We need a digital servo in the 9 g sub-micro class for small foam model planes. It turns the reverse way, so two mirrored flaps can share one receiver channel. The customer builds airframes for a big model-aircraft company and gets squeezed in its price talks every year, so we get squeezed too: 100,000 a year, under $4.50 each ex works with arm and screws, and less the year after.

It drops into the standard bay: a 23.5 x 12.5 mm opening, two 2 mm screws 28 mm apart, output axis 8.6 mm from the nearer one, lead slot at that end. You have 19 mm below the rail's top face and 19 mm above it, arm included. People swap arms, so keep the 20-tooth micro spline, 4.8 mm over the teeth, with an M2 screw. Our own arm takes 1 mm pushrod wire, outer hole at least 10 mm out. Three-wire lead with a JR plug, 4.8 to 6 V, pulses of 900 to 2100 microseconds, about 4.8 W stalled at 6 V.

At 4.8 V we've promised 0.17 N m stalled, 0.06 N m held, 500 degrees a second unloaded and 60 degrees each way. It pulls 1 kg at the outer hole for short spells. A flap jammed on a 6 V pack, call it 0.25 N m, mustn't break anything. Keep slop at the arm under 2 degrees and the lot under 15 g. Expect dust and grass, not water. We have presses, a toolroom, an electronics line, injection moulding, small CNC mills, automatic lathes and gear hobbing down to module 0.3; outside we buy die casting, sintering, metal injection moulding, plating, heat treatment, motors, bearings and cable sets.

**Design reasoning**

Heights are from the servo's underside.

**1. Loads from the pushrod**

I put the arm's holes at 6.8, 9.3 and 11.8 mm. One kilogram at the outer hole is 9.81 N x 11.8 mm = 0.116 N m, about two thirds of the promised stall. The strength case is 0.25 N m: 21 N at the outer hole, but 37 N at the innermost.

**2. Torque and speed leave one ratio**

The price points to a stock iron-core brushed motor; a coreless one costs more. A 10 mm can, 8 mm over its flats and 12 mm long, gives 20,000 rpm and 1.2 mN m at 4.8 V. After the bridge's drop, that is about 19,500 rpm and 1.17 mN m. At an assumed 63% efficiency, 0.17 N m needs at least 231:1. A speed of 500 degrees a second allows at most 234:1, gear drag left out. I choose 32/7 x 32/7 x 30/9 x 30/9 = 232:1.

The motor stands upright. Lying lengthwise, its can alone would fill the 12 mm left beside the angle sensor, with no room for its shaft, and the first mesh would need a right angle.

**3. Four stages on two shafts**

Three equal stages need 6.15:1 each. A 7-tooth pinion would then drive 43 teeth, about 13 mm across at module 0.3 and wider than the bay. Four stages keep every wheel under 9.9 mm.

Five axes in a row would take 4 x 5.85 = 23.4 mm, longer than the case. The gears therefore stack alternately on a 1 mm pin and on the sensor's shaft. Each pair has 39 teeth at module 0.3, so one centre distance of 5.85 mm serves all.

**4. Metal teeth, strongest at the end**

At 0.25 N m the last mesh carries 0.25 / 0.0045 = 56 N. Over 3.6 mm of width at module 0.3 that is 52 MPa, or about 170 MPa with tooth form and notch. Moulded plastic teeth would fail. Brass yields near 310 MPa, and it turns and hobs quickly.

- The last pair has a 25-degree pressure angle for thick roots; the others have 20.
- Pinions are shifted against undercut and shortened against pointed tips.
- The motor pinion and pinions 2 and 3 are 42CrMo4 bought at about 30 HRC, so nothing needs hardening after hobbing. Pinion 1 is fast and lightly loaded, and brass suits it.
- Wheels 1 to 3 are 7075 aluminium, to save mass.

The pin is a hardened dowel held at both ends. Its upper seat takes about 42 N, 2.1 mm from the middle of the last mesh: 88 N mm, or 900 MPa if taken as a point load, against at least 1,700 for bearing steel at 60 HRC.

**5. The sensor's shaft is the lower bearing**

A sensor geared beside the output would add lash inside the control loop. I put a potentiometer directly under the output. The shaft's slit flats are spread to 1.05 mm and spring into a 1 mm socket, so they follow without play.

A 5 x 8 x 2 ball bearing holds the output in the tower. Below, the shaft runs in a bronze bush pressed into the deck, which keeps side load off the sensor's body. With the arm at neutral and the pushrod in the outer hole, the bush takes (21 N x 6.3 mm + 56 N x 2.9 mm) / 10.35 mm = 28 N. Taken at the deck's underside, 5.65 mm below the gear, that bends the 1.47 mm shaft to 510 MPa. The innermost hole raises this to about 38 N and 690 MPa. At 60 degrees, a pushrod that keeps its direction has half the lever there, which makes it about 60 N and 1,100 MPa. Brass would yield, and so would stainless tempered too soft, so the shaft is ordered in 420 stainless at 50 HRC with a yield point of at least 1,350 MPa: 1,350 / 1,100 = 1.23.

A push on the arm goes through the shaft's shoulder to the potentiometer's back, then through a washer-head screw into the case, missing the wiper. A pull goes through the ball bearing into the tower.

**6. Stops without a stop piece**

The output needs only part of its circle, so 15 of its 30 teeth stay. Its end teeth meet a rib moulded in the tower at 70 degrees each way, 10 beyond the commanded travel. At 0.25 N m the contact is about 57 N on 2.1 mm², or 27 MPa, where moist PA6-GF30 bears about 100.

**7. A case in three layers**

Two halves would have to hold motor, sensor and gears in one deep shell. Three parts put a fixed deck between drive and gears, so each side is loaded openly. The deck carries the motor's, sensor's and pin's seats, so one moulding sets all the lower centres.

All three are PA6-GF30 with mostly 1 mm walls and 0.5 degrees of draft. Each comes from a two-plate mould without slides, which the price needs. Four 1.2 x 20 screws from below clamp the stack and enter the top case by 3.1 mm. Stepped lips 0.6 mm deep keep dust out of both seams.

**8. Board and lead**

The 0.8 mm board lies under motor and potentiometer. The motor's stiff leads solder straight through it; three thin wires reach the potentiometer. A controller reads the pulse and drives a four-transistor bridge. Firmware sets the reversed sense, so a normal-rotation version can share every piece but the label.

The lead is a ribbon of three 1.1 mm wires. It leaves at the lower seam through a notch 0.9 mm high, which squeezes it and relieves the solder joints.

**How it is made**

- Case parts and PA6 arm: injection moulded. Core pins for the bearing, bush, motor and pin seats are ground to size after the first shots.
- Output: turned from bar, spline rolled, flats broached, teeth hobbed, unused teeth milled away.
- Pinions: turned, bores sized, hobbed. Those carrying wheels have teeth turned down to stubs, which press into round bores at any angle.
- Wheels: blanked from strip, reamed, hobbed.
- Label: die cut. Board: etched and populated in panels.
- Bought: motor, potentiometer, bearing, pin, screws, lead with plug.

**Assembly and service**

1. Press pinions into wheels and onto the motor; slip the bearing on the output.
2. From below, press in the potentiometer and drive its screw, then glue in the motor.
3. Solder the wires and lead to the board, fit it and solder the motor's leads.
4. Fit the pin, gears 1 to 3 and the output; grease them.
5. Fit the top case, lay the lead in its notch, fit the cover and drive four screws.
6. Test, label, push on the arm and pack the loose screws.

With the arm off, four screws open the gears for service. The glued, soldered motor is not meant to be replaced.

**Check against the brief**

- Bay: met; 23 x 12.2 mm at the widest, screws at 28 mm, axis 8.6 mm from one, lead out at that end.
- Height: met; 17 mm below the rail's face, 16.7 above it with the arm screw fitted.
- Spline, M2 screw, JR plug: met. Arm: met; outer hole at 11.8 mm, holes 1.1 mm.
- Supply, pulses and reversed sense: provided for; the firmware isn't in the model yet, and is to be written and tested.
- 0.17 N m and 500 degrees a second: calculated 0.171 and 504, with almost no margin; to be tested. Gear drag of 1% of the motor's stall torque already brings the speed below 500, and four greased stages will have more, so the speed is not yet met. Before release the motor needs a slightly faster stock winding, chosen once the drag is measured; the model doesn't have it yet. At full drive it would draw more than 4.8 W stalled and raise the jam torque, so the firmware must cut the drive at stall by the same percentage as the winding is faster, which takes both back.
- 0.06 N m held: about 0.26 A and 0.5 W of heat in the winding; to be tested.
- 1 kg at the outer hole: within the calculated stall; to be tested with it.
- 60 degrees each way: met, with stops at 70.
- 0.25 N m jam: the metal parts are calculated to hold, the arm is in doubt, and all are to be tested. At neutral the stresses above are below yield. At 60 degrees with the pushrod in the innermost hole, the sensor's shaft at 1,100 MPa is the weak spot among the metal parts, though below its yield point of 1,350 MPa, and an arm fitted the other way round puts about 160 N on the small ball bearing, which may dent its races. Catalogues give its size a static rating of about 120 N; 120 / 160 = 0.75, and handbooks accept 0.5 where quiet running doesn't matter, so it stays if it still turns freely after the jam test. Brass flanks will bed in and wear under repeated stalls, my trade for an easily machined output. That stays open: if slop then passes 2 degrees, the output must be 42CrMo4 like its pinion. In the arm's innermost hole at 60 degrees, the wire presses with 73 N on 1 x 1.8 mm, or 41 MPa, about the yield of moist PA6; if the hole stretches, the arm must be PA6-GF30. A lasting stall heats the winding with 4.8 W, so the firmware must cut it, after a time still to be found by a heat test.
- Slop: tooth backlash gives about 0.5 degrees; with bores and tolerances I estimate 1.4. To be tested.
- Mass: 12.6 g estimated from similar servos, but the pieces with lead and loose screws add up to 14 to 15 g, close to the limit; to be weighed. It fits the 9 g class but does not weigh 9 g.
- Power: 6² / 7.5 ohm = 4.8 W with the present winding, and as much with the faster one once its drive is cut at stall, plus a little for the controller; to be tested. Reversing at full speed briefly draws more.
- Dust: to be tested. The open bearing sits behind a 0.2 mm gap round the output. If grit stiffens it, it needs a shielded one, 2.5 mm wide, and a taller tower.
- Price: not costed, so $4.50 and less the year after isn't shown; quotes are needed before release, first for the motor and the special potentiometer. The stock motor, slide-free moulds, single module and shared pieces serve it.

design.py (build123d, millimetres) builds the pieces and their assembly, and ends with product, the parts list, where each made piece names the folder of its shop programs. Its other words: bodies: what moves as one, the first standing still; joins: how the copies of a body hold; joints: a tree, each at 0 in the pose drawn; couples: gears, screws, belts and cables; cables: drawn only; order: each copy with the way it comes from, and how far; show: about six seconds of the product at work; beside: lies by the product; part_of: the larger machine; yearly: how many are made in a year; spec: the ratings, loads, sizes and flows of such a product; drives: what moves each axis; tools: tool points with their payload; tolerances: datums, sizes and fits that matter, by piece. Part 1 of 2:

FILE: design.py
"""9 g sub-micro digital servo with metal gears and reversed rotation, with its arm, lead and loose screws."""
import math
from collections import namedtuple

from build123d import *


# ---- Case. Its three parts share one origin: the output axis, at the underside.
CASE_L, CASE_W, CORNER_R = 23, 12.2, 1  # at the lower seam, where it is widest
CASE_Y = -5.4  # middle of the case
DRAFT = 0.5
WALL = 1
LOW_SEAM = 4
DECK = 17  # upper seam, and underside of the tabs
SHOULDER, TOWER_TOP = 23.6, 28.2
EDGE_R, SHOULDER_BEVEL, TOWER_BLEND = 0.4, 0.9, 0.2
TOWER_R, LOBE_R = 5.7, 2.9
TAB_SPAN, TAB_T, TAB_EDGE_R = 33, 2.3, 0.3
MOUNT_PITCH, MOUNT_HOLE, MOUNT_SLOT = 28, 2.1, 1.2  # 9 g servo bay: two 2 mm screws, 28 apart
LABEL_W, LABEL_L, LABEL_R, LABEL_T, LABEL_Y = 10, 6, 0.5, 0.1, -12.2
LIP_H, SKIRT, LIP_PLAY = 0.6, 0.45, 0.05  # stepped dust lip at both seams
INNER_R, RIB, LEAD_IN = 0.3, 0.8, 0.2
NOTCH_W, NOTCH_H = 3.6, 0.9  # way out for the lead; it squeezes the ribbon, which relieves the solder joints
SCREW_D, SCREW_PITCH, SCREW_L, SCREW_HEAD_D, SCREW_HEAD_H = 1.2, 0.4, 20, 1.8, 0.5
SCREW_PILOT, SCREW_CLEAR, SCREW_SINK_D, SCREW_SINK = 1, 1.35, 2, 0.7
SCREW_X, SCREW_Y, POST_R, COVER_POST_R = 4.5, 9.9, 1.3, 1.55  # from the middle of the case
SCREWS = [(i * SCREW_X, CASE_Y + j * SCREW_Y) for j in (1, -1) for i in (1, -1)]
DECK_UNDER = DECK - WALL

# ---- Gear train: 32/7 x 32/7 x 30/9 x 30/9 = 232 : 1. Each pair has 39 teeth, so all share one centre distance.
MODULE = 0.3
PAIR_TEETH, BACKLASH = 39, 0.015
MOTOR_BACKLASH = 0.035  # on wheel 1: the glued motor cannot give way in its mesh
Gear = namedtuple("Gear", "teeth shift addendum angle backlash", defaults=[BACKLASH])
# Shifted against undercut and cut short against pointed tips; the last stage's 25 degrees give the brass teeth thick roots.
PINIONS = [Gear(7, 0.55, 0.85, 20), Gear(7, 0.55, 0.85, 20), Gear(9, 0.55, 0.85, 20), Gear(9, 0.3, 0.9, 25)]  # motor, gears 1 to 3
WHEELS = {n: Gear(PAIR_TEETH - driver.teeth, -driver.shift, 1, driver.angle) for n, driver in enumerate(PINIONS, 1)}  # 4 is the output
WHEELS[1] = WHEELS[1]._replace(backlash=MOTOR_BACKLASH)
CENTRES = MODULE * PAIR_TEETH / 2
PIN_Y, MOTOR_Y = -CENTRES, -2 * CENTRES
WHEEL_T = {1: 0.8, 2: 1, 3: 1.5, 4: 3.6}
WHEEL_BORE = {1: 2.5, 2: 3, 3: 3}  # reamed round; the lands of the pinion's stub teeth grip it
SPIGOT_PRESS = {1: 0.02, 2: 0.03, 3: 0.03}  # less on the brass pinion, whose bore would close
RUNNING, BREAK = 0.03, 0.1
PIN_D, PIN_L, PIN_Z, PIN_BOSS_R, PIN_PRESS = 1, 14, 13.3, 1.05, 0.01  # captive between two blind holes
PIN_ROOM = 0.3  # over the pin's end, for the js14 length of DIN 6325
POT_BORE = 1.5  # of all that the potentiometer's shaft passes: its bush, pinion 2 and the output
PINION_BORE = {1: PIN_D + RUNNING, 2: POT_BORE, 3: PIN_D + RUNNING}
PAD_H, WHEEL_GAP, END_PLAY, PLAY = 0.15, 0.4, 0.1, 0.05  # the wheels' faces stay apart through all of the end play
THRUST_D, THRUST_H = {1: 1.6, 2: 2.2, 3: 2}, 0.15  # plain collar on top of each pinion, so that no tooth ends rub
WHEEL_Z = {n: DECK + PAD_H + sum(WHEEL_T[k] + WHEEL_GAP for k in range(1, n)) for n in WHEELS}
GEAR_TOP = WHEEL_Z[4] + WHEEL_T[4]
PINION_L = {1: WHEEL_Z[3] - PLAY - WHEEL_Z[1], 2: WHEEL_Z[4] - END_PLAY - WHEEL_Z[2], 3: GEAR_TOP + THRUST_H - WHEEL_Z[3]}
STACK_PLAY = 0.2  # end play of gears 1 and 3 together, between the deck's pad and the lobe's ceiling
ROOM_TOP = WHEEL_Z[1] + PINION_L[1] + PINION_L[3] + STACK_PLAY
MOTOR_PINION_L, MOTOR_PINION_PRESS = 1.6, 0.02  # pressed on until the ram meets the shaft's end
WHEEL_ROOM_R, TOWER_ROOM_R, LOBE_ROOM_R = 5.1, 4.85, 1.95
CRESCENT_R, CRESCENT_ARC = (1.55, 2.4), 240  # on the deck; it bears only the weight of gear 2

# ---- Output. It stands on the shoulder of the potentiometer's shaft, and the ball bearing keeps it down.
BEARING_BORE, BEARING_D, BEARING_W = 5, 8, 2  # MR85
BEARING_RINGS = (5.9, 7.1)  # inner ring's outside, outer ring's inside
JOURNAL_D, TOWER_HOLE = BEARING_BORE - 0.01, 5.4  # 5 g6
COLLAR_D, COLLAR_H = 5.8, 0.1  # touches the inner ring only
BEARING_Z = GEAR_TOP + COLLAR_H
SPLINE_D, SPLINE_ROOT, SPLINE_TEETH, SPLINE_LAND = 4.8, 4.2, 20, 0.05  # 20-tooth micro servo spline with 90 degree vees
SPLINE_BLANK = (SPLINE_D + SPLINE_ROOT) / 2  # the vees are rolled up from this diameter
JOURNAL_LEAD, SPLINE_NECK, SPLINE_Z, SPLINE_TOP = 0.4, 28.9, 29.2, 31.9
THREAD_D, THREAD_PITCH, THREAD_DEPTH, CORE_DEPTH = 2, 0.4, 4.2, 4.8  # M2 for the arm screw
MOUTH_D, MOUTH_DEPTH, DRILL_POINT = 2.5, 0.45, 118
PILOT_L, SOCKET_FLATS = 2.8, 1  # the shaft's full round takes the side load, and the flats above it only turn the wiper
SECTOR_TEETH, RELIEF_R, RELIEF_CORNER = 15, 3.95, 0.8  # the teeth that never mesh are cut away; the two end teeth are the stop lugs
STOP_R = 4.1  # inside of the stop rib in the tower, which the bearing passes
TRAVEL, STOP_ANGLE = 60, 70  # each way from neutral: commanded, and to the rib
ARM_ANGLE = -3.5

# ---- Arm
ARM_Z, ARM_H, ARM_HUB_D, ARM_EDGE_R = 29.3, 4.2, 6.9, 0.2
BLADE_T, BLADE_ROOT_W, BLADE_TIP_R, ARM_REACH = 1.8, 6.3, 2.2, 14.7
ARM_HOLE_D, ARM_HOLES = 1.1, (6.8, 9.3, 11.8)
RECESS_D, RECESS_DEPTH, ARM_SCREW_HOLE = 4.6, 1.1, 2.7
SPLINE_PRESS, RIDGE_D = 0.03, 4.3  # the socket's ridges clear the spline's roots

# ---- Motor, potentiometer and board
MOTOR_D, MOTOR_FLATS, MOTOR_L, MOTOR_SHAFT = 10, 8, 12, 1  # M10 can
MOTOR_BOSS_D, MOTOR_BOSS_H = 4, 0.9
MOTOR_LEAD_X, MOTOR_LEAD_D, MOTOR_LEAD_L = 3.3, 0.6, 1.9
POT_D, POT_FLAT, POT_H, POT_SEAT, POT_BACK = 9.2, 3.9, 4, 3, 0.8
POT_BUSH_D, POT_BUSH_L, POT_BUSH_PRESS = 3, 2.5, 0.03  # tight in the deck, which so takes the output's side load
POT_SHAFT = POT_BORE - RUNNING
PRONG_L, PRONG_SLIT, PRONG_SPREAD = 2.7, 0.4, 0.05  # the flats are slit and spread, and spring into the socket without lash
POT_SCREW_AT, POT_SCREW_L, POT_SCREW_WASHER_D, POT_SCREW_BOSS = (2.1, -5.2), 3, 3.2, 2.8  # its washer head backs the potentiometer
POT_TAG_L, POT_TAG_X, POT_TAG_PITCH = 1.4, 2.4, 1.8
SLIP, GLUE_GAP, TIP_ROOM = 0.02, 0.02, 0.6
PARTITION_Y, PARTITION_Z = MOTOR_Y + MOTOR_FLATS / 2 + PLAY, 8
BOARD_W, BOARD_L, BOARD_T, BOARD_NOTCH_R, BOARD_PLAY = 9.6, 20.4, 0.8, 1.8, 0.15
BOARD_TOP = LOW_SEAM - LIP_H
BOARD_Z = BOARD_TOP - BOARD_T
LEDGE_X, LEDGE_YS = 4.15, (2.5, PARTITION_Y + RIB / 2)  # ribs that trap the board's long edges
MOTOR_PAD_HOLE, POT_PAD_HOLE = 0.8, 0.5
MOTOR_PADS = [(i * MOTOR_LEAD_X, MOTOR_Y) for i in (-1, 1)]
POT_PAD_X, POT_PAD_Y, POT_PAD_PITCH = 3.1, -0.75, 1.3
POT_PADS = [(POT_PAD_X, POT_PAD_Y + i * POT_PAD_PITCH) for i in (-1, 0, 1)]
POT_TAGS = [(POT_TAG_X, i * POT_TAG_PITCH) for i in (-1, 0, 1)]
WIRE_D, LEAD_PAD_Y = 1.1, 3.3
POT_WIRE_D, POT_WIRE_BEND, POT_WIRE_REACH = 0.6, 2.4, 3.6

# ---- Plug: JR servo plug, three sockets for 0.64 square pins at 2.54 pitch
PLUG_L, PLUG_W, PLUG_T, PLUG_PITCH, PLUG_PIN = 14, 8, 2.7, 2.54, 0.64
PLUG_GRIP_L, PLUG_GRIP_W, PLUG_BEVEL = 5.1, 8.6, 0.5
PLUG_CAVITY, CONTACT_W, CONTACT_L, CONTACT_X = 1.9, 1.5, 11, 2
PLUG_AT, PLUG_TURN, PLUG_RISE, PLUG_LEAN = (18.1, -15.2), 50.5, 8.5, 17

# ---- Loose screws
MOUNT_SCREW_D, MOUNT_SCREW_L, MOUNT_POINT, WASHER_D, WASHER_T = 2, 8, 1.8, 5.2, 0.4
MOUNT_SCREW_CORE, MOUNT_SCREW_PITCH = 1.4, 0.8
PAN_D, PAN_H, ARM_SCREW_L = 3.3, 1.3, 4

UP = (Align.CENTER, Align.CENTER, Align.MIN)
DOWN = (Align.CENTER, Align.CENTER, Align.MAX)


def level(z):
    return Plane.XY.offset(z)


def tip_d(gear):
    return MODULE * (gear.teeth + 2 * gear.addendum + 2 * gear.shift)


def root_d(gear):
    return MODULE * (gear.teeth - 2.5 + 2 * gear.shift)


def case_plan(z, inset=0, length=CASE_L):
    """The case's outline at height z, drafted both ways from the lower seam."""
    inset += abs(z - LOW_SEAM) * math.tan(math.radians(DRAFT))
    with BuildSketch(level(z)) as plan:
        with Locations((0, CASE_Y)):
            RectangleRounded(CASE_W - 2 * inset, length - 2 * inset, max(CORNER_R - inset, INNER_R))
    return plan.sketch


def polar(r, angle):
    return r * math.cos(angle), r * math.sin(angle)


def half_tooth(gear, r):
    """The angle from a tooth's middle to its involute flank at radius r."""
    angle, pitch_r = math.radians(gear.angle), MODULE * gear.teeth / 2
    thickness = MODULE * (math.pi / 2 + 2 * gear.shift * math.tan(angle)) - gear.backlash
    roll = math.acos(min(pitch_r * math.cos(angle) / r, 1))
    return thickness / (2 * pitch_r) + math.tan(angle) - angle - math.tan(roll) + roll


def gear_outline(gear, z=0):
    """Involute teeth, the first on +x."""
    tip_r, root_r = tip_d(gear) / 2, root_d(gear) / 2
    start_r = max(MODULE * gear.teeth / 2 * math.cos(math.radians(gear.angle)), root_r)
    radii = [start_r + (tip_r - start_r) * (k / 5) ** 1.5 for k in range(6)]
    flanks = [[polar(r, side * half_tooth(gear, r)) for r in radii] for side in (1, -1)]
    with BuildSketch() as tooth:
        with BuildLine():
            for flank in flanks:
                Line((0, 0), flank[0])
                Spline(flank)
            ThreePointArc(flanks[0][-1], (tip_r, 0), flanks[1][-1])
        make_face()
    with BuildSketch(level(z)) as outline:
        Circle(root_r)
        with PolarLocations(0, gear.teeth):
            add(tooth.sketch)
    return outline.sketch


def sector_end(r):
    """The angle from the middle of the output's teeth to the outer flank of the last one, at radius r."""
    return math.pi * (SECTOR_TEETH - 1) / WHEELS[4].teeth + half_tooth(WHEELS[4], r)


def relief_end():
    """The angle at which the relief's rounded corner stands, just clear of the last tooth's tip."""
    tip_r, centre_r, clear = tip_d(WHEELS[4]) / 2, RELIEF_R + RELIEF_CORNER, RELIEF_CORNER + SLIP
    return sector_end(tip_r) + math.acos((tip_r ** 2 + centre_r ** 2 - clear ** 2) / (2 * tip_r * centre_r))


def spline_outline(z=0, press=0):
    """Vee teeth with a narrow land at crest and root, the first on +x."""
    pitch, land = 2 * math.pi / SPLINE_TEETH, SPLINE_LAND / SPLINE_BLANK
    tooth = [(SPLINE_ROOT, land - pitch / 2), (SPLINE_D, -land), (SPLINE_D, land), (SPLINE_ROOT, pitch / 2 - land)]
    with BuildSketch(level(z)) as outline:
        Polygon(*[polar(d / 2 - press, k * pitch + angle) for k in range(SPLINE_TEETH) for d, angle in tooth], align=None)
    return outline.sketch


def tower_plan(z, grow=0):
    with BuildSketch(level(z)) as plan:
        Circle(TOWER_R)
        with Locations((0, PIN_Y)):
            Circle(LOBE_R)
        offset(amount=EDGE_R)
        offset(amount=grow - EDGE_R)
    return plan.sketch


def motor_outline(z=0):
    with BuildSketch(level(z)) as outline:
        Circle(MOTOR_D / 2)
        Rectangle(MOTOR_D + 1, MOTOR_FLATS, mode=Mode.INTERSECT)
    return outline.sketch


def pot_outline(z=0, grow=0):
    """Round, with a flat toward the gear pin that keys it."""
    with BuildSketch(level(z)) as outline:
        Circle(POT_D / 2 + grow)
        with Locations((0, -POT_FLAT - grow)):
            Rectangle(POT_D, POT_D, align=(Align.CENTER, Align.MAX), mode=Mode.SUBTRACT)
    return outline.sketch


def cross_recess(z, span):
    with BuildSketch(level(z)) as cross:
        Rectangle(span, span / 4)
        Rectangle(span / 4, span)
    return cross.sketch


def make_top_case():
    lip_top, ceiling = DECK + LIP_H, SHOULDER - WALL
    seat_r, seat_top = (BEARING_D + SLIP) / 2, BEARING_Z + BEARING_W + END_PLAY
    with BuildPart() as case:
        # Tabs, body with its bevelled end, blends at the tabs' roots, tower and lobe with a blend at their foot
        extrude(case_plan(DECK, length=TAB_SPAN), TAB_T, taper=DRAFT)
        fillet(case.edges().group_by(Axis.Z)[-1], TAB_EDGE_R)
        with BuildPart() as body:
            extrude(case_plan(DECK), SHOULDER - DECK, taper=DRAFT)
            split(bisect_by=Plane((0, case_plan(SHOULDER).bounding_box().min.Y + SHOULDER_BEVEL, SHOULDER), z_dir=(0, 1, -1)))
            fillet([edge for edge in body.edges() if edge.bounding_box().min.Z > ceiling], EDGE_R)
        with BuildSketch(Plane.YZ):
            for end in (1, -1):
                y, z = CASE_Y + end * case_plan(DECK + TAB_T + TAB_EDGE_R).bounding_box().size.Y / 2, DECK + TAB_T
                with BuildLine():
                    Polyline((y, z + TAB_EDGE_R), (y - end * WALL, z), (y + end * TAB_EDGE_R, z))
                    RadiusArc((y + end * TAB_EDGE_R, z), (y, z + TAB_EDGE_R), end * TAB_EDGE_R)
                make_face()
        extrude(amount=CASE_W / 2 - CORNER_R, both=True)
        with BuildPart() as tower:
            extrude(tower_plan(SHOULDER), TOWER_TOP - SHOULDER, taper=DRAFT)
            fillet(tower.edges().group_by(Axis.Z)[-1], EDGE_R)
            foot = tower.faces().sort_by(Axis.Z)[0].edges()
            extrude(tower_plan(SHOULDER, TOWER_BLEND + SLIP), -WALL)
            fillet([edge for edge in tower.edges() if edge in foot], TOWER_BLEND)
        # Slotted mounting holes, and the label's recess
        with BuildSketch(level(DECK + TAB_T)):
            for end in (1, -1):
                with Locations((0, CASE_Y + end * MOUNT_PITCH / 2)):
                    Circle(MOUNT_HOLE / 2)
                with Locations((0, CASE_Y + end * TAB_SPAN / 2)):
                    Rectangle(MOUNT_SLOT, TAB_SPAN - MOUNT_PITCH)
        extrude(amount=-TAB_T, mode=Mode.SUBTRACT)
        with BuildSketch(level(SHOULDER)):
            with Locations((0, LABEL_Y)):
                RectangleRounded(LABEL_W + LEAD_IN, LABEL_L + LEAD_IN, LABEL_R + LEAD_IN / 2)
        extrude(amount=-LABEL_T, mode=Mode.SUBTRACT)
        # Gear room with four screw posts; the walls are thinned beside the two large wheels
        extrude(case_plan(DECK, SKIRT), LIP_H, mode=Mode.SUBTRACT)
        extrude(case_plan(lip_top, WALL), ceiling - lip_top, taper=DRAFT, mode=Mode.SUBTRACT)
        with BuildSketch(level(lip_top)):
            with Locations(SCREWS):
                RectangleRounded(2 * POST_R, 2 * POST_R, POST_R - INNER_R)
        extrude(amount=ceiling - lip_top, taper=-DRAFT)
        with Locations((0, 0, DECK), (0, PIN_Y, DECK)):
            Cylinder(WHEEL_ROOM_R, WHEEL_Z[3] + WHEEL_GAP - DECK, align=UP, mode=Mode.SUBTRACT)
        with Locations((0, 0, DECK)):
            Cylinder(TOWER_ROOM_R, ROOM_TOP - DECK, align=UP, mode=Mode.SUBTRACT)
        with Locations([(x, y, lip_top) for x, y in SCREWS]):
            Cylinder(SCREW_PILOT / 2, SCREW_SINK + SCREW_L + TIP_ROOM - lip_top, align=UP, mode=Mode.SUBTRACT)
            Cone(SCREW_CLEAR / 2, SCREW_PILOT / 2, 2 * LEAD_IN, align=UP, mode=Mode.SUBTRACT)
        # Room for the last pinion in the lobe, and the gear pin's upper seat
        with Locations((0, PIN_Y, DECK)):
            Cylinder(LOBE_ROOM_R, ROOM_TOP - DECK, align=UP, mode=Mode.SUBTRACT)
        with Locations((0, PIN_Y, ROOM_TOP)):
            Cylinder((PIN_D + SLIP) / 2, PIN_Z + PIN_L + PIN_ROOM - ROOM_TOP, align=UP, mode=Mode.SUBTRACT)
            Cone(PIN_D / 2 + LEAD_IN, PIN_D / 2, LEAD_IN, align=UP, mode=Mode.SUBTRACT)
        # Bearing seat, whose shoulder touches the outer ring only
        with BuildSketch(Plane.XZ):
            Polygon((0, ROOM_TOP), (STOP_R, ROOM_TOP), (seat_r, ROOM_TOP + LEAD_IN), (seat_r, seat_top), (BEARING_RINGS[1] / 2, seat_top),
                    (BEARING_RINGS[1] / 2, seat_top + COLLAR_H), (TOWER_HOLE / 2, seat_top + COLLAR_H), (TOWER_HOLE / 2, TOWER_TOP), (0, TOWER_TOP), align=None)
        revolve(axis=Axis.Z, mode=Mode.SUBTRACT)
        # Stop rib: the output's end teeth lie flat on its flanks, over their whole width
        flank = [polar(r, sector_end(r) + math.radians(STOP_ANGLE - 90)) for r in (STOP_R, tip_d(WHEELS[4]) / 2)]
        (x0, y0), (x1, y1) = flank
        back = (x1 + (x1 - x0) * (WHEEL_ROOM_R - y1) / (y1 - y0), WHEEL_ROOM_R)
        with BuildSketch(level(ROOM_TOP)):
            with BuildLine():
                Polyline((x0, y0), back, (-back[0], back[1]), (-x0, y0))
                ThreePointArc((-x0, y0), (0, STOP_R), (x0, y0))
            make_face()
        extrude(amount=WHEEL_Z[4] - ROOM_TOP, taper=DRAFT)
        with Locations((0, 0, WHEEL_Z[4])):
            Cone(STOP_R + 2 * LEAD_IN, STOP_R - LEAD_IN, 3 * LEAD_IN, align=UP, mode=Mode.SUBTRACT)
    return case.part


def make_middle_case():
    lip_inset = SKIRT + LIP_PLAY
    with BuildPart() as case:
        # Shell with the gear deck on top and a lip at each end
        extrude(case_plan(LOW_SEAM), DECK - LOW_SEAM, taper=DRAFT)
        extrude(case_plan(LOW_SEAM, lip_inset), -LIP_H)
        extrude(case_plan(DECK, lip_inset), LIP_H)
        extrude(case_plan(BOARD_TOP, WALL), DECK_UNDER - BOARD_TOP, taper=DRAFT, mode=Mode.SUBTRACT)
        with BuildSketch(level(DECK)):
            add(case_plan(DECK, WALL).moved(Pos(0, 0, -DECK)))
            with Locations(SCREWS):
                RectangleRounded(2 * POST_R, 2 * POST_R, POST_R - INNER_R, mode=Mode.SUBTRACT)
            with Locations((0, 0), (0, PIN_Y)):
                Circle(WHEEL_ROOM_R)
        extrude(amount=LIP_H, mode=Mode.SUBTRACT)
        # Thrust faces for gears 1 and 2
        with Locations((0, PIN_Y, DECK)):
            Cylinder(PIN_BOSS_R, PAD_H, align=UP)
        with BuildSketch(Plane.XZ.rotated((0, 0, 90 - CRESCENT_ARC / 2))):
            with Locations((CRESCENT_R[0], DECK)):
                Rectangle(CRESCENT_R[1] - CRESCENT_R[0], WHEEL_Z[2] - DECK, align=Align.MIN)
        revolve(axis=Axis.Z, revolution_arc=CRESCENT_ARC)
        # Keyed seat of the potentiometer, and the bosses for its screw and the gear pin
        with BuildSketch(level(DECK_UNDER)):
            add(pot_outline(grow=RIB + BREAK))
            with Locations((0, -CASE_W / 4)):
                Rectangle(CASE_W, CASE_W, align=(Align.CENTER, Align.MIN))
            add(case_plan(DECK_UNDER, WALL / 2).moved(Pos(0, 0, -DECK_UNDER)), mode=Mode.INTERSECT)
        extrude(amount=-POT_SEAT)
        with BuildSketch(level(DECK_UNDER)):
            with Locations(POT_SCREW_AT):
                RectangleRounded(POT_SCREW_BOSS, 2 * (POT_SCREW_AT[1] - PARTITION_Y) - RIB, INNER_R)
        extrude(amount=-POT_H, taper=DRAFT)
        with Locations((0, PIN_Y, DECK_UNDER)):
            Cylinder(PIN_D / 2 + RIB, DECK_UNDER - PIN_Z + RIB, align=DOWN)
        # Partition and ribs on the motor's flats, and the ribs that hold the board down
        with BuildSketch(level(DECK_UNDER)):
            with Locations((0, LEDGE_YS[1])):
                Rectangle(CASE_W - WALL, RIB)
            with Locations([(i * (LEDGE_X + RIB), LEDGE_YS[0]) for i in (1, -1)]):
                Rectangle(2 * RIB, RIB)
        extrude(amount=BOARD_TOP - DECK_UNDER, taper=DRAFT)
        with BuildSketch(level(BOARD_TOP)):
            with Locations((0, LEDGE_YS[1])):
                Rectangle(2 * LEDGE_X, 2 * RIB)
        extrude(amount=PARTITION_Z - BOARD_TOP, taper=DRAFT, mode=Mode.SUBTRACT)
        with BuildSketch(level(DECK_UNDER)):
            with Locations([(i * MOTOR_FLATS / 5, MOTOR_Y - MOTOR_FLATS / 2 - PLAY) for i in (1, -1)]):
                Rectangle(RIB, RIB, align=(Align.CENTER, Align.MAX))
        extrude(amount=PARTITION_Z - DECK_UNDER, taper=DRAFT)
        with BuildSketch(level(DECK_UNDER)):
            with Locations((0, MOTOR_Y)):
                Circle(MOTOR_D / 2 + PLAY)
                Rectangle(CASE_W, MOTOR_FLATS / 2, mode=Mode.INTERSECT)
        extrude(amount=BOARD_TOP - DECK_UNDER, taper=-DRAFT, mode=Mode.SUBTRACT)
        extrude(pot_outline(DECK_UNDER, SLIP), -POT_H, taper=-DRAFT, mode=Mode.SUBTRACT)
        # Holes for the potentiometer's bush, the motor's boss, the gear pin and the screws
        for y, d in ((0, POT_BUSH_D - POT_BUSH_PRESS), (MOTOR_Y, MOTOR_BOSS_D + 2 * GLUE_GAP)):
            with Locations((0, y, DECK_UNDER)):
                Cylinder(d / 2, WALL, align=UP, mode=Mode.SUBTRACT)
                Cone(d / 2 + LEAD_IN, d / 2, LEAD_IN, align=UP, mode=Mode.SUBTRACT)
        with Locations(Location((*POT_SCREW_AT, DECK_UNDER - POT_H), (180, 0, 0))):
            CounterSinkHole(SCREW_PILOT / 2, SCREW_D / 2 + PLAY, POT_SCREW_L + TIP_ROOM, 60)
        with Locations((0, PIN_Y, WHEEL_Z[1])):
            CounterSinkHole((PIN_D - PIN_PRESS) / 2, PIN_D / 2 + LEAD_IN, WHEEL_Z[1] - PIN_Z, 60)
        with BuildSketch(level(DECK + LIP_H)):
            with Locations(SCREWS):
                Circle(SCREW_CLEAR / 2)
        extrude(amount=BOARD_TOP - DECK - LIP_H, taper=-DRAFT, mode=Mode.SUBTRACT)
        with Locations((0, CASE_Y + CASE_L / 2, LOW_SEAM + NOTCH_H / 2)):
            Box(NOTCH_W, 3 * WALL, NOTCH_H + LIP_H, align=DOWN, mode=Mode.SUBTRACT)
    return case.part


def make_bottom_cover():
    with BuildPart() as cover:
        extrude(case_plan(LOW_SEAM), -LOW_SEAM, taper=DRAFT)
        fillet(cover.edges().group_by(Axis.Z)[0], TAB_EDGE_R)
        extrude(case_plan(LOW_SEAM, SKIRT), -LIP_H, mode=Mode.SUBTRACT)
        extrude(case_plan(BOARD_TOP, WALL), WALL - BOARD_TOP, taper=DRAFT, mode=Mode.SUBTRACT)
        # Screw posts, which also locate the board, and its ledges
        with BuildSketch(level(WALL)):
            with Locations(SCREWS):
                Circle(COVER_POST_R)
            add(case_plan(0, SKIRT), mode=Mode.INTERSECT)
        extrude(amount=BOARD_TOP - WALL)
        with BuildSketch(level(WALL)):
            with Locations([(i * (LEDGE_X + RIB / 2), y) for i in (1, -1) for y in (LEDGE_YS[0] - WALL, LEDGE_YS[1], MOTOR_Y + WALL / 2)]):
                Rectangle(RIB + WALL / 2, RIB)
        extrude(amount=BOARD_Z - BOARD_PLAY - WALL, taper=DRAFT)
        with Locations([Location((x, y, 0), (180, 0, 0)) for x, y in SCREWS]):
            CounterBoreHole(SCREW_CLEAR / 2, SCREW_SINK_D / 2, SCREW_SINK)
        with Locations((0, CASE_Y + CASE_L / 2, LOW_SEAM)):
            Box(NOTCH_W, 3 * WALL, NOTCH_H, mode=Mode.SUBTRACT)
    return cover.part


def make_label():
    with BuildPart() as label:
        with BuildSketch():
            RectangleRounded(LABEL_W, LABEL_L, LABEL_R)
        extrude(amount=LABEL_T)
    return label.part


def make_arm():
    socket_depth, tip_x = SPLINE_TOP - ARM_Z, ARM_REACH - BLADE_TIP_R
    with BuildPart() as arm:
        with BuildSketch(level(ARM_H - BLADE_T)):
            taper = math.atan2(BLADE_ROOT_W / 2 - BLADE_TIP_R, tip_x)
            x, y = tip_x + BLADE_TIP_R * math.sin(taper), BLADE_TIP_R * math.cos(taper)
            with BuildLine():
                Polyline((x, y), (0, BLADE_ROOT_W / 2), (0, -BLADE_ROOT_W / 2), (x, -y))
                ThreePointArc((x, -y), (ARM_REACH, 0), (x, y))
            make_face()
        extrude(amount=BLADE_T)
        Cylinder(ARM_HUB_D / 2, ARM_H, align=UP)
        fillet(arm.edges().group_by(Axis.Z)[-1], ARM_EDGE_R)
        with Locations((0, 0, ARM_H)):
            CounterBoreHole(ARM_SCREW_HOLE / 2, RECESS_D / 2, RECESS_DEPTH)
            with Locations([(r, 0) for r in ARM_HOLES]):
                Hole(ARM_HOLE_D / 2)
        # Splined socket, a push fit on the output
        with BuildSketch():
            add(spline_outline(press=SPLINE_PRESS))
            Circle(RIDGE_D / 2)
        extrude(amount=socket_depth, mode=Mode.SUBTRACT)
        Cone(SPLINE_D / 2 + BREAK, SPLINE_ROOT / 2, 4 * BREAK, align=UP, mode=Mode.SUBTRACT)
    return arm.part


def output_steps():
    """Diameter and top of each turned step of the output, from its underside up."""
    tops = [GEAR_TOP, BEARING_Z, SPLINE_NECK, SPLINE_TOP]
    return [(d, z - WHEEL_Z[4]) for d, z in zip((tip_d(WHEELS[4]), COLLAR_D, JOURNAL_D, SPLINE_BLANK), tops)]


def socket_outline(z=0):
    """Its round ends face the pushrod's load at neutral."""
    with BuildSketch(level(z)) as outline:
        Circle(POT_BORE / 2)
        Rectangle(SOCKET_FLATS, POT_BORE + 1, mode=Mode.INTERSECT)
    return outline.sketch


def make_output_gear():
    (_, face), (_, collar), (_, neck), (_, top) = output_steps()
    spline_z, point = SPLINE_Z - WHEEL_Z[4], MOUTH_D / 2 / math.tan(math.radians(DRILL_POINT / 2))
    with BuildPart() as gear:
        # Toothed sector, collar, journal and the neck that the spline runs out in
        extrude(gear_outline(WHEELS[4]), face)
        with BuildSketch():
            start = math.degrees(relief_end())
            SlotArc(CenterArc((0, 0), RELIEF_R + RELIEF_CORNER, start, 360 - 2 * start, mode=Mode.PRIVATE), 2 * RELIEF_CORNER)
        extrude(amount=face, mode=Mode.SUBTRACT)
        with BuildSketch(Plane.XZ):
            Polygon((0, face), (COLLAR_D / 2, face), (COLLAR_D / 2, collar), (JOURNAL_D / 2, collar), (JOURNAL_D / 2, neck - JOURNAL_LEAD),
                    (SPLINE_BLANK / 2, neck), (SPLINE_BLANK / 2, spline_z), (0, spline_z), align=None)
        revolve(axis=Axis.Z)
        with BuildPart():
            extrude(spline_outline(spline_z), top - spline_z)
            with Locations((0, 0, top)):
                Cone(SPLINE_ROOT / 2 - PLAY + top, SPLINE_ROOT / 2 - PLAY, top, align=DOWN, mode=Mode.INTERSECT)
        # Counterbored thread for the arm screw
        with Locations((0, 0, top)):
            CounterBoreHole(THREAD_D / 2, MOUTH_D / 2, MOUTH_DEPTH, THREAD_DEPTH)
            Hole((THREAD_D - THREAD_PITCH) / 2, CORE_DEPTH)
        with Locations((0, 0, top - MOUTH_DEPTH)):
            Cone(0, MOUTH_D / 2, point, align=DOWN, mode=Mode.SUBTRACT)
        # Round pilot for the potentiometer's shaft; its floor is the thrust face, and the flats lie above it
        extrude(socket_outline(), top - CORE_DEPTH, mode=Mode.SUBTRACT)
        with Locations(Location((0, 0, 0), (180, 0, 0))):
            CounterSinkHole(POT_BORE / 2, POT_BORE / 2 + BREAK, PILOT_L, 90)
    return gear.part


def wheel(n):
    with BuildPart() as disc:
        extrude(gear_outline(WHEELS[n]), WHEEL_T[n])
        with Locations((0, 0, WHEEL_T[n])):
            CounterSinkHole(WHEEL_BORE[n] / 2, WHEEL_BORE[n] / 2 + BREAK, counter_sink_angle=90)
    return disc.part


def pinion_sizes(n):
    """Length, bore and outside of the turned blank, as (radius, z) from the lower end; 0 is the motor's."""
    tip_r = tip_d(PINIONS[n]) / 2
    if n == 0:
        return MOTOR_PINION_L, MOTOR_SHAFT - MOTOR_PINION_PRESS, [(tip_r - BREAK, 0), (tip_r, BREAK), (tip_r, MOTOR_PINION_L)]
    spigot_r, teeth_top = (WHEEL_BORE[n] + SPIGOT_PRESS[n]) / 2, PINION_L[n] - THRUST_H
    return PINION_L[n], PINION_BORE[n], [(spigot_r - BREAK, 0), (spigot_r, LEAD_IN), (spigot_r, WHEEL_T[n]), (tip_r, WHEEL_T[n]),
                                         (tip_r, teeth_top), (THRUST_D[n] / 2, teeth_top), (THRUST_D[n] / 2, PINION_L[n])]


def pinion(n):
    """Where it carries a wheel, its teeth are turned down to stubs, which are pressed in at any angle, up to the full teeth."""
    length, bore, outside = pinion_sizes(n)
    with BuildPart() as gear:
        with BuildSketch(Plane.XZ):
            Polygon((bore / 2, length), (bore / 2, BREAK), (bore / 2 + BREAK, 0), *outside, align=None)
        revolve(axis=Axis.Z)
        extrude(gear_outline(PINIONS[n]), length, mode=Mode.INTERSECT)
    return gear.part


def make_wheel_1():
    return wheel(1)


def make_wheel_2():
    return wheel(2)


def make_wheel_3():
    return wheel(3)


def make_pinion_1():
    return pinion(1)


def make_pinion_2():
    return pinion(2)


def make_pinion_3():
    return pinion(3)


def make_motor_pinion():
    return pinion(0)


def make_board():
    with BuildPart() as board:
        with BuildSketch():
            with Locations((0, CASE_Y)):
                Rectangle(BOARD_W, BOARD_L)
            with Locations(SCREWS):
                Circle(BOARD_NOTCH_R, mode=Mode.SUBTRACT)
        extrude(amount=BOARD_T)
        with Locations(MOTOR_PADS):
            Hole(MOTOR_PAD_HOLE / 2)
        with Locations(POT_PADS):
            Hole(POT_PAD_HOLE / 2)
    return board.part


# ---- Bought parts
def make_motor():
    """Can with its magnets, end cap and two stiff leads; the front face is at z = 0."""
    with BuildPart() as can:
        extrude(motor_outline(), -MOTOR_L)
        fillet(can.edges().group_by(Axis.Z)[-1], EDGE_R)
        Cylinder(MOTOR_BOSS_D / 2, MOTOR_BOSS_H, align=UP)
        with Locations((0, 0, -MOTOR_L)):
            Cylinder(1.5, 0.4, align=DOWN)
            with Locations([(x, 0) for x, _ in MOTOR_PADS]):
                Cylinder(MOTOR_LEAD_D / 2, MOTOR_LEAD_L, align=DOWN)
        with Locations((0, 0, -1)):
            Cylinder(3.3, MOTOR_L - 2, align=DOWN, mode=Mode.SUBTRACT)
        with Locations((0, 0, MOTOR_BOSS_H)):
            Hole(MOTOR_SHAFT / 2 + SLIP, MOTOR_BOSS_H + MOTOR_L)
    return can.part


def make_motor_rotor():
    """Plain shaft, three-pole armature and commutator."""
    with BuildPart() as rotor:
        with Locations((0, 0, -MOTOR_L + PLAY)):
            Cylinder(MOTOR_SHAFT / 2, MOTOR_L - PLAY + WALL + MOTOR_PINION_L, align=UP)
        chamfer(rotor.edges().group_by(Axis.Z)[-1], BREAK)
        with BuildSketch(level(-1.5)):
            Circle(3.1)
            with PolarLocations(3, 3):
                SlotOverall(3, 0.8, mode=Mode.SUBTRACT)
        extrude(amount=-7)
        with Locations((0, 0, -1 - PLAY)):
            Cylinder(0.9, MOTOR_L - 2 - 2 * PLAY, align=DOWN)
    return rotor.part


def make_potentiometer():
    """Body with its carbon track and three tags; the face that bears on the deck is at z = 0, and the shaft's end stands on its back."""
    with BuildPart() as pot:
        extrude(pot_outline(), -POT_H)
        chamfer(pot.edges().group_by(Axis.Z)[-1], LEAD_IN)
        with Locations([(x, y, -POT_H) for x, y in POT_TAGS]):
            Box(0.3, 0.9, POT_TAG_L, align=DOWN)
        with Locations((0, 0, WALL - POT_BUSH_L)):
            Cylinder(3.2, 1.3, align=DOWN, mode=Mode.SUBTRACT)
        CounterBoreHole(POT_BORE / 2 + PLAY, POT_BUSH_D / 2, POT_BUSH_L - WALL, POT_H - POT_BACK)
    return pot.part


def make_potentiometer_bush():
    """The output's lower bearing."""
    with BuildPart() as bush:
        with Locations((0, 0, WALL)):
            Cylinder(POT_BUSH_D / 2, POT_BUSH_L, align=DOWN)
        chamfer(bush.edges().group_by(Axis.Z)[-1], BREAK)
        Hole(POT_BORE / 2)
    return bush.part


def make_potentiometer_shaft():
    """Shaft with a shoulder under two sprung flats, and the disc that carries the wiper, which takes no thrust."""
    foot, shoulder = POT_BACK - POT_H, WHEEL_Z[4] + PILOT_L - DECK_UNDER
    root, crest, tip = (SOCKET_FLATS - RUNNING) / 2, (SOCKET_FLATS + PRONG_SPREAD) / 2, shoulder + PRONG_L
    slit = PRONG_SLIT / 2
    with BuildPart() as shaft:
        with BuildSketch(Plane.XZ):
            Polygon((slit, shoulder), (root, shoulder), (crest, tip - 3 * BREAK), (crest - BREAK, tip), (slit + crest - root, tip), align=None)
            mirror(about=Plane.YZ)
            with Locations((0, foot)):
                Rectangle(POT_BORE, shoulder - foot, align=(Align.CENTER, Align.MIN))
        extrude(amount=POT_BORE, both=True)
        with BuildSketch(Plane.XZ):
            Polygon((0, foot), (POT_SHAFT / 2 - BREAK, foot), (POT_SHAFT / 2, foot + BREAK), (POT_SHAFT / 2, tip - LEAD_IN),
                    (POT_SHAFT / 2 - LEAD_IN, tip), (0, tip), align=None)
        revolve(axis=Axis.Z, mode=Mode.INTERSECT)
        with Locations((0, 0, WALL - POT_BUSH_L - END_PLAY)):
            Cylinder(3, 0.9, align=DOWN)
    return shaft.part


def bearing_ring(bore, outside):
    with BuildPart() as ring:
        Cylinder(outside / 2, BEARING_W, align=UP)
        Hole(bore / 2)
        chamfer(ring.edges().filter_by(GeomType.CIRCLE), BREAK)
    return ring.part


def make_bearing_inner_ring():
    return bearing_ring(BEARING_BORE, BEARING_RINGS[0])


def make_bearing_outer_ring():
    """With its balls and cage."""
    with BuildPart() as ring:
        add(bearing_ring(BEARING_RINGS[1], BEARING_D))
        with BuildSketch(level(LEAD_IN)):
            Circle(BEARING_RINGS[1] / 2)
            Circle(BEARING_RINGS[0] / 2 + SLIP, mode=Mode.SUBTRACT)
        extrude(amount=BEARING_W - 2 * LEAD_IN)
    return ring.part


def make_gear_pin():
    with BuildPart() as pin:
        Cylinder(PIN_D / 2, PIN_L, align=UP)
        chamfer(pin.edges().filter_by(GeomType.CIRCLE), BREAK)
    return pin.part


def threaded_shank(d, core, pitch, length):
    """Rolled 60 degree thread, overlong at both ends."""
    start, root_r = -length - pitch / 2, core / 2 - PLAY
    flank = (d / 2 - root_r) * math.tan(math.radians(30))
    with BuildPart() as shank:
        with Locations((0, 0, -length / 2)):
            Cylinder(core / 2, length + 3 * pitch)
        with BuildLine():
            Helix(pitch, length + pitch, core / 2, center=(0, 0, start))
        with BuildSketch(Plane.XZ):
            crest = pitch / 16
            Polygon((root_r, start - crest - flank), (d / 2, start - crest), (d / 2, start + crest), (root_r, start + crest + flank), align=None)
        sweep(is_frenet=True)
    return shank.part


def pan_screw(d, length, point, head_d, head_h, washer_d=0, core=None, pitch=None):
    """Cross-recessed pan head at z = 0, the shank toward -z."""
    seat, blank_r = WASHER_T if washer_d else 0, d / 2 + (PLAY if pitch else 0)
    with BuildPart() as screw:
        Cylinder(head_d / 2, seat + head_h, align=UP)
        fillet(screw.edges().group_by(Axis.Z)[-1], 0.6 * head_h)
        if washer_d:
            Cylinder(washer_d / 2, seat, align=UP)
            fillet(screw.edges().filter_by(GeomType.CIRCLE).group_by(SortBy.RADIUS)[-1], seat / 3)
        extrude(cross_recess(seat + head_h, 0.6 * head_d), -0.7 * head_h, taper=8, mode=Mode.SUBTRACT)
        with BuildPart():
            Cylinder(blank_r, length - point, align=DOWN)
            with Locations((0, 0, -length)):
                Cone(max(d / 2 - point, BREAK), blank_r, point, align=UP)
            if pitch:
                add(threaded_shank(d, core, pitch, length), mode=Mode.INTERSECT)
    return screw.part


def make_case_screw():
    return pan_screw(SCREW_D, SCREW_L, LEAD_IN, SCREW_HEAD_D, SCREW_HEAD_H)


def make_potentiometer_screw():
    return pan_screw(SCREW_D, POT_SCREW_L, LEAD_IN, SCREW_HEAD_D, SCREW_HEAD_H, POT_SCREW_WASHER_D)


def make_arm_screw():
    return pan_screw(THREAD_D, ARM_SCREW_L, THREAD_PITCH, PAN_D, PAN_H, core=THREAD_D - THREAD_PITCH, pitch=THREAD_PITCH)


def make_mounting_screw():
    return pan_screw(MOUNT_SCREW_D, MOUNT_SCREW_L, MOUNT_POINT, PAN_D, PAN_H - LEAD_IN, WASHER_D, MOUNT_SCREW_CORE, MOUNT_SCREW_PITCH)


def make_plug_housing():
    """The wires enter at x = 0; the two bevels key it in the receiver."""
    ways = [(0, i * PLUG_PITCH) for i in (-1, 0, 1)]
    with BuildPart() as plug:
        with BuildSketch(Plane.YZ) as nose:
            Rectangle(PLUG_T, PLUG_W)
            chamfer(nose.vertices().group_by(Axis.X)[-1], PLUG_BEVEL)
        extrude(amount=PLUG_L)
        Box(PLUG_GRIP_L, PLUG_T, PLUG_GRIP_W, align=(Align.MIN, Align.CENTER, Align.CENTER))
        with BuildSketch(Plane.YZ):
            with Locations(ways):
                Rectangle(PLUG_CAVITY, PLUG_CAVITY)
        extrude(amount=CONTACT_X + CONTACT_L, mode=Mode.SUBTRACT)
        with BuildSketch(Plane.YZ):
            with Locations(ways):
                Rectangle(PLUG_PIN + 2 * LEAD_IN, PLUG_PIN + 2 * LEAD_IN)
        extrude(amount=PLUG_L, mode=Mode.SUBTRACT)
        # Windows with the lances that latch the contacts
        with Locations([(PLUG_GRIP_L + 3.5, -PLUG_T / 2, z) for _, z in ways]):
            Box(5, 1, PLUG_CAVITY, mode=Mode.SUBTRACT)
            with Locations((-1, 0, 0)):
                Box(3, (PLUG_T - CONTACT_W) / 2, 1.2, align=(Align.CENTER, Align.MIN, Align.CENTER))
        with Locations(Location((PLUG_GRIP_L / 2, PLUG_T / 2, -0.3), (-90, 0, 0))):
            Hole(0.45, LEAD_IN)
    return plug.part


def make_plug_contact():
    """Crimp barrel and box socket, along x."""
    with BuildPart() as contact:
        Box(CONTACT_L, CONTACT_W, CONTACT_W, align=(Align.MIN, Align.CENTER, Align.CENTER))
        with BuildSketch(Plane.YZ):
            Circle(WIRE_D / 2)
        extrude(amount=2, mode=Mode.SUBTRACT)
        with BuildSketch(Plane.YZ.offset(CONTACT_L)):
            Rectangle(PLUG_PIN, PLUG_PIN)
        extrude(amount=-6, mode=Mode.SUBTRACT)
    return contact.part


# ---- Places
RATIOS = {n: WHEELS[n].teeth / PINIONS[n - 1].teeth for n in WHEELS}
AXIS_Y = {0: MOTOR_Y, 1: PIN_Y, 2: 0, 3: PIN_Y, 4: 0}
TURNED = {n: ARM_ANGLE * math.prod(-RATIOS[k] for k in range(n + 1, 5)) for n in AXIS_Y}


def wheel_at(n, z):
    """At neutral a tooth of each wheel points at its pinion."""
    return Location((0, AXIS_Y[n], z), (0, 0, math.copysign(90, AXIS_Y[n - 1] - AXIS_Y[n]) + TURNED[n]))


def pinion_at(n, z):
    """At neutral a gap of each pinion faces its wheel."""
    return Location((0, AXIS_Y[n], z), (0, 0, math.copysign(90, AXIS_Y[n + 1] - AXIS_Y[n]) + 180 / PINIONS[n].teeth + TURNED[n]))


def lying(x, y, heading, head_r, head_z, shank_r, shank_l):
    tilt = math.atan2(head_r - shank_r, shank_l + head_z)
    return Pos(x, y, head_r * math.cos(tilt) - head_z * math.sin(tilt)) * Rot(0, 0, heading) * Rot(0, math.degrees(tilt) - 90, 0)


PLUG_TILT = Rot(0, 0, PLUG_TURN) * Rot(0, -PLUG_RISE, 0) * Rot(PLUG_LEAN, 0, 0)
PLUG = Pos(*PLUG_AT, -(PLUG_TILT * Pos(0, -PLUG_T / 2, -PLUG_GRIP_W / 2)).position.Z) * PLUG_TILT
MOUNT_SCREWS_AT = [(-32.4, -1.1, 221), (-31.9, -5.6, 35)]
ARM_SCREW_AT = (-30.2, 1.1, 52)

# The ribbon's middle wire, once round the case and out to the plug: x, y, z and the ribbon's lean from upright
LEAD = [(0, LEAD_PAD_Y, 4, -90), (0, 6.2, 4, -90), (-0.8, 8.3, 3.8, -60), (-3.2, 9.1, 3.4, -20), (-5.8, 7.6, 3.1, 0), (-6.9, 4.8, 3.3, 0),
        (-7.4, 0, 3.9, 0), (-7.9, -6.7, 4, 0), (-7.6, -12, 4, 0), (-7, -15.9, 4, 0), (-4.3, -18, 4, 0), (0.4, -18.8, 4, 0), (4.4, -19, 4, 0),
        (7.4, -16.6, 4, 0), (7.3, -10, 4.4, 0), (7.3, 3, 6, 0), (5.3, 8, 7, 10), (0, 10.3, 7.2, 30), (-4.4, 8.9, 7, 40), (-7.4, 5, 6.3, 45),
        (-9.3, 1, 5.5, 55), (-11.6, -4.4, 4.2, 48), (-13.8, -10.4, 2.4, 15), (-13.1, -14.5, 1.9, -3), (-11.3, -18.9, 1.8, -10),
        (-8.7, -22.1, 1.8, -12), (-5.1, -22.9, 1.9, -14), (-0.9, -22, 2.6, -18), (4.9, -20, 4.2, -22), (11, -17.6, 5, -28)]
LEAD_SLANT = 18  # at which it bends into the plug

def lead_wire(k):
    """Wire k of the ribbon: -1 ground, 0 supply, 1 signal. It ends in its contact's crimp."""
    entry, crimp = ((PLUG * Pos(x, y, k * PLUG_PITCH)).position for x, y in ((0, LEAD_IN), (CONTACT_X, 0)))
    along = (PLUG_TILT * Pos(1, 0, 0)).position
    middle = [Vector(p[:3]) for p in LEAD] + [PLUG.position]
    points = []
    for i, (*_, lean) in enumerate(LEAD):
        way = (middle[i + 1] - middle[max(i - 1, 0)]).normalized() if i > 1 else Vector(0, 1, 0)
        left = Vector(0, 0, 1).cross(way).normalized()
        across = way.cross(left) * math.cos(math.radians(lean)) + left * math.sin(math.radians(lean))
        points.append((middle[i] + across * k * WIRE_D, way))
    points += [(entry, along.rotate(Axis.Z, -LEAD_SLANT)), (crimp, along), (crimp + along, along)]
    return [["case", list(p), list(way)] for p, way in points]


def pot_wire(k):
    """With a loop of slack, so that it can be soldered before the board goes in."""
    (tag_x, tag_y), (pad_x, pad_y), high = POT_TAGS[k], POT_PADS[k], DECK_UNDER - POT_H - POT_TAG_L + POT_WIRE_D / 2
    low, turn_x = high - 2 * POT_WIRE_BEND, POT_WIRE_BEND - POT_WIRE_REACH
    out, down, back = [-1, 0, 0], [0, 0, -1], [1, 0, 0]
    way = [((tag_x, tag_y, high), out), ((turn_x, tag_y, high), out), ((-POT_WIRE_REACH, tag_y, high - POT_WIRE_BEND), down),
           ((turn_x, tag_y, low), back), ((pad_x - POT_WIRE_BEND, pad_y, low), back), ((pad_x, pad_y, BOARD_TOP), down)]
    return [["case", list(point), direction] for point, direction in way]


if __name__ == "__main__":
    case_screw, mounting_screw, contact = make_case_screw(), make_mounting_screw(), make_plug_contact()
    assembly = Compound(children=[
        Location() * make_middle_case(),  # Middle case-1
        Location() * make_top_case(),  # Top case-1
        Location() * make_bottom_cover(),  # Bottom cover-1
        *[Location((x, y, SCREW_SINK), (180, 0, 0)) * case_screw for x, y in SCREWS],  # Case screw
        Location((0, LABEL_Y, SHOULDER - LABEL_T)) * make_label(),  # Label-1
        Location((0, MOTOR_Y, DECK_UNDER)) * make_motor(),  # Motor-1
        pinion_at(0, DECK_UNDER) * make_motor_rotor(),  # Motor rotor-1
        pinion_at(0, DECK) * make_motor_pinion(),  # Motor pinion-1
        Location((0, 0, DECK_UNDER)) * make_potentiometer(),  # Potentiometer-1
        Location((0, 0, DECK_UNDER)) * make_potentiometer_bush(),  # Potentiometer bush-1
        wheel_at(4, DECK_UNDER) * make_potentiometer_shaft(),  # Potentiometer shaft-1
        Location((*POT_SCREW_AT, DECK_UNDER - POT_H), (180, 0, 0)) * make_potentiometer_screw(),  # Potentiometer screw-1
        Location((0, 0, BOARD_Z)) * make_board(),  # Board-1
        Location((0, PIN_Y, PIN_Z)) * make_gear_pin(),  # Gear pin-1
        wheel_at(1, WHEEL_Z[1]) * make_wheel_1(),  # Wheel 1-1
        pinion_at(1, WHEEL_Z[1]) * make_pinion_1(),  # Pinion 1-1
        wheel_at(2, WHEEL_Z[2]) * make_wheel_2(),  # Wheel 2-1
        pinion_at(2, WHEEL_Z[2]) * make_pinion_2(),  # Pinion 2-1
        wheel_at(3, WHEEL_Z[3]) * make_wheel_3(),  # Wheel 3-1
        pinion_at(3, WHEEL_Z[3]) * make_pinion_3(),  # Pinion 3-1
        wheel_at(4, WHEEL_Z[4]) * make_output_gear(),  # Output gear-1
        Location((0, 0, BEARING_Z)) * make_bearing_inner_ring(),  # Bearing inner ring-1
        Location((0, 0, BEARING_Z)) * make_bearing_outer_ring(),  # Bearing outer ring-1
        wheel_at(4, ARM_Z) * make_arm(),  # Arm-1
        PLUG * make_plug_housing(),  # Plug housing-1
        *[PLUG * Location((CONTACT_X, 0, k * PLUG_PITCH)) * contact for k in (-1, 0, 1)],  # Plug contact
        *[lying(*at, WASHER_D / 2, WASHER_T / 8, MOUNT_SCREW_D / 2, MOUNT_SCREW_L - MOUNT_POINT) * mounting_screw for at in MOUNT_SCREWS_AT],  # Mounting screw
        lying(*ARM_SCREW_AT, PAN_D / 2, 0, THREAD_D / 2, ARM_SCREW_L - THREAD_PITCH) * make_arm_screw(),  # Arm screw-1
    ])

MOTOR = "brushed DC motor M10, 8 x 10 x 12, iron core, 7.5 ohm, plain 1 mm shaft; at 4.8 V 20000 rpm and 0.06 A free, 1.2 mN m and 0.64 A stalled"
POT = "servo potentiometer 9 mm, 5k linear, 220 degrees, bronze bush, stainless 420 shaft 1.5 d7 with slit flats, 50 HRC, yield at least 1350 MPa"
BEARING = "ball bearing MR85, open, 5 x 8 x 2"
LEAD_PLUG = "JR servo plug, 3 way, 2.54 pitch, 3 A, crimped on its 28 AWG lead"
CASE = {"material": "PA6-GF30", "finish": "black plastic"}
STEEL = {"material": "alloy steel 42CrMo4", "finish": "steel"}  # as sold, about 30 HRC
BRASS = {"material": "brass C360", "finish": "brass"}
ALLOY = {"material": "aluminium 7075-T6", "finish": "aluminium"}
ABOVE, BELOW = [0, 0, 1], [0, 0, -1]
# At 4.8 V, less the bridge's drop, the motor stalls at 1.17 mN m: N m at 63% efficiency, and degrees a second.
STALL, SPEED = 0.17, 500
SIZING_TORQUE = 0.25  # N m, stalled at 6 V with fresh grease: 170 MPa at the output's tooth roots, 510 MPa in the potentiometer's shaft


def hinge(name, n):
    return {"name": name, "type": "hinge", "on": "case", "moves": name, "at": [0, AXIS_Y[n], WHEEL_Z[max(n, 1)]], "axis": ABOVE}


def seats(z, *holes):
    """Moulded holes on the case's centre line, as y, size band and position zone; their core pins are ground to size after the first shots.
    The upper seam, the output's seat and the gear pin's are the datums."""
    return {"datums": [[CASE_W / 2 - SKIRT / 2 - PLAY, CASE_Y, DECK], [0, 0, z], [0, PIN_Y, z]],
            "features": [{"at": [0, y, z], "size": [-band, band], "position": zone} for y, band, zone in holes]}


product = {
    "name": "9 g sub-micro digital metal-gear servo, reversed",
    "yearly": 100000,
    "part_of": "model aircraft, whose receiver feeds it through the plug",
    "pieces": {
        "Top case": {"folder": "top_case", **CASE},
        "Middle case": {"folder": "middle_case", **CASE},
        "Bottom cover": {"folder": "bottom_cover", **CASE},
        "Label": {"folder": "label", "material": "PET", "finish": "#2b2422 plastic"},
        "Arm": {"folder": "arm", "material": "PA6", "finish": "white plastic"},
        "Output gear": {"folder": "output_gear", **BRASS},
        "Motor pinion": {"folder": "motor_pinion", **STEEL},
        "Pinion 1": {"folder": "pinion_1", **BRASS},  # fast and lightly loaded on the hardened pin
        "Pinion 2": {"folder": "pinion_2", **STEEL},  # this and the next are slow and heavily loaded, and run greased on hardened shafts
        "Pinion 3": {"folder": "pinion_3", **STEEL},
        **{f"Wheel {n}": {"folder": f"wheel_{n}", **ALLOY} for n in WHEEL_BORE},
        "Board": {"folder": "board", "material": "FR4", "finish": "green plastic"},
        "Motor": {"bought": MOTOR, "material": "steel", "finish": "zinc steel", "grams": 2.2},
        "Motor rotor": {"bought": MOTOR, "material": "steel", "finish": "steel", "grams": 0.9},
        "Potentiometer": {"bought": POT, "material": "PBT-GF30", "finish": "green plastic", "grams": 0.4},
        "Potentiometer bush": {"bought": POT, "material": "phosphor bronze", "finish": "bronze", "grams": 0.1},
        "Potentiometer shaft": {"bought": POT, "material": "stainless steel 420", "finish": "steel", "grams": 0.2},
        "Potentiometer screw": {"bought": "thread-forming washer head screw 1.2 x 3, cross recess PH00", "material": "steel", "finish": "nickel", "grams": 0.06,
                                "threads": [{"male": True, "d": SCREW_D, "pitch": -SCREW_PITCH, "from": [0, 0, 0], "to": [0, 0, -POT_SCREW_L]}]},
        "Bearing inner ring": {"bought": BEARING, "material": "bearing steel 100Cr6", "finish": "steel", "grams": 0.1},
        "Bearing outer ring": {"bought": BEARING, "material": "bearing steel 100Cr6", "finish": "steel", "grams": 0.2},
        "Gear pin": {"bought": "hardened dowel pin DIN 6325 1 m6 x 14", "material": "bearing steel 100Cr6", "finish": "steel", "grams": 0.08},
        "Case screw": {"bought": "thread-forming pan head screw 1.2 x 20, cross recess PH00", "material": "steel", "finish": "nickel", "grams": 0.16,
                       "threads": [{"male": True, "d": SCREW_D, "pitch": -SCREW_PITCH, "from": [0, 0, 0], "to": [0, 0, -SCREW_L]}]},
        "Arm screw": {"bought": "pan head screw M2 x 4, cross recess", "material": "steel", "finish": "nickel", "grams": 0.14},
        "Mounting screw": {"bought": "washer head tapping screw 2 x 8, cross recess", "material": "steel", "finish": "nickel", "grams": 0.24},
        "Plug housing": {"bought": LEAD_PLUG, "material": "PA6", "finish": "#303034 plastic", "grams": 0.2},
        "Plug contact": {"bought": LEAD_PLUG, "material": "phosphor bronze", "finish": "gold", "grams": 0.06},
    },
    "bodies": {
        "case": ["Middle case-1", "Top case-1", "Bottom cover-1"],
        "output": ["Output gear-1", "Bearing inner ring-1", "Potentiometer shaft-1", "Arm-1"],
        **{f"gear {n}": [f"Wheel {n}-1", f"Pinion {n}-1"] for n in WHEEL_BORE},
        "rotor": ["Motor rotor-1", "Motor pinion-1"],
    },
    # The bearing is a slip fit and the potentiometer's shaft a sprung one, and the closed case traps both;
    # the gear pin is pushed in only to stand while the gears go on.
    "joins": [
        ["Motor-1", "Middle case-1", "glue"], ["Potentiometer bush-1", "Middle case-1", "press"], ["Gear pin-1", "Middle case-1", "press"],
        ["Board-1", "Motor-1", "solder"], ["Label-1", "Top case-1", "glue"],
        ["Motor pinion-1", "Motor rotor-1", "press"], *[[f"Pinion {n}-1", f"Wheel {n}-1", "press"] for n in WHEEL_BORE],
        ["Arm-1", "Output gear-1", "press"],  # only pushed on its spline, as it is sold; in use the arm screw holds it
    ],
    "joints": [
        {**hinge("output", 4), "range": [-TRAVEL - ARM_ANGLE, TRAVEL - ARM_ANGLE]},
        hinge("gear 3", 3), hinge("gear 2", 2), hinge("gear 1", 1), hinge("rotor", 0),
    ],
    "couples": [
        {"follows": "gear 3", "drive": "output", "ratio": -RATIOS[4], "between": ["Pinion 3-1", "Output gear-1"]},
        {"follows": "gear 2", "drive": "gear 3", "ratio": -RATIOS[3], "between": ["Pinion 2-1", "Wheel 3-1"]},
        {"follows": "gear 1", "drive": "gear 2", "ratio": -RATIOS[2], "between": ["Pinion 1-1", "Wheel 2-1"]},
        {"follows": "rotor", "drive": "gear 1", "ratio": -RATIOS[1], "between": ["Motor pinion-1", "Wheel 1-1"]},
    ],
    # Held closer than the general tolerance: the seats that set the gears' centres, and the press fits that carry the torque.
    "tolerances": {
        "Middle case": seats(DECK - WALL / 2, (0, 0.035, 0.095), (PIN_Y, 0.03, 0.085), (MOTOR_Y, 0.05, 0.1)),
        "Top case": seats(BEARING_Z + BEARING_W / 2, (0, 0.045, 0.1), (PIN_Y, 0.03, 0.1)),
        "Motor pinion": {"features": [{"at": [0, 0, MOTOR_PINION_L / 2], "size": "H7"}]},
        **{f"Pinion {n}": {"features": [{"at": [(WHEEL_BORE[n] + SPIGOT_PRESS[n]) / 2, 0, WHEEL_T[n] / 2], "size": "h7", "position": 0.02}]} for n in WHEEL_BORE},
        **{f"Wheel {n}": {"features": [{"at": [0, 0, WHEEL_T[n] / 2], "size": fit, "position": 0.04}]} for n, fit in {1: "H6", 2: "H7", 3: "H7"}.items()},
    },
    "drives": [{"joint": "output", "by": ["Motor-1", "Motor rotor-1"], "rated": 0.06, "peak": STALL, "speed": SPEED, "brake": False}],
    # The payload is the pushrod's side force: 0.12 N m at the outer hole, a brief load between the rated and the stall torque.
    "tools": [{"on": "Arm-1", "at": list((wheel_at(4, ARM_Z + ARM_H) * Pos(ARM_HOLES[-1], 0, 0)).position), "payload_kg": 1}],
    # Supply: 4.8 to 6 V from the receiver, 0.8 A at stall, by the red and brown wires to J1. Cutting it stops the servo; there is no stop button.
    # 3.3 V: regulator U2, 10 mA, for the controller U1 and the potentiometer.
    # Motor: MOSFET bridge Q1 to Q4 (4 A; 1.4 A when it reverses at full speed), by the motor's own two leads, soldered through the board at M1.
    # Gates: U1 drives the low sides, and the high sides through the interlocked level shifters Q5 and Q6; both low sides on brake the motor.
    # Potentiometer: three wires to RV1; its wiper goes to U1's converter.
    # Signal: orange wire, through R1 to U1's timer gate; 900 to 2100 us.
    # U1's firmware closes the loop, reverses the sense, keeps the dead time and cuts a lasting stall; it is left out
    "cables": [
        *[{"d": WIRE_D, "finish": f"{colour} plastic", "through": lead_wire(k)} for k, colour in ((-1, "#4a2a22"), (0, "#c0282c"), (1, "#e8920c"))],
        *[{"d": POT_WIRE_D, "finish": f"{colour} plastic", "through": pot_wire(k)} for k, colour in enumerate(("red", "white", "black"))],
    ],
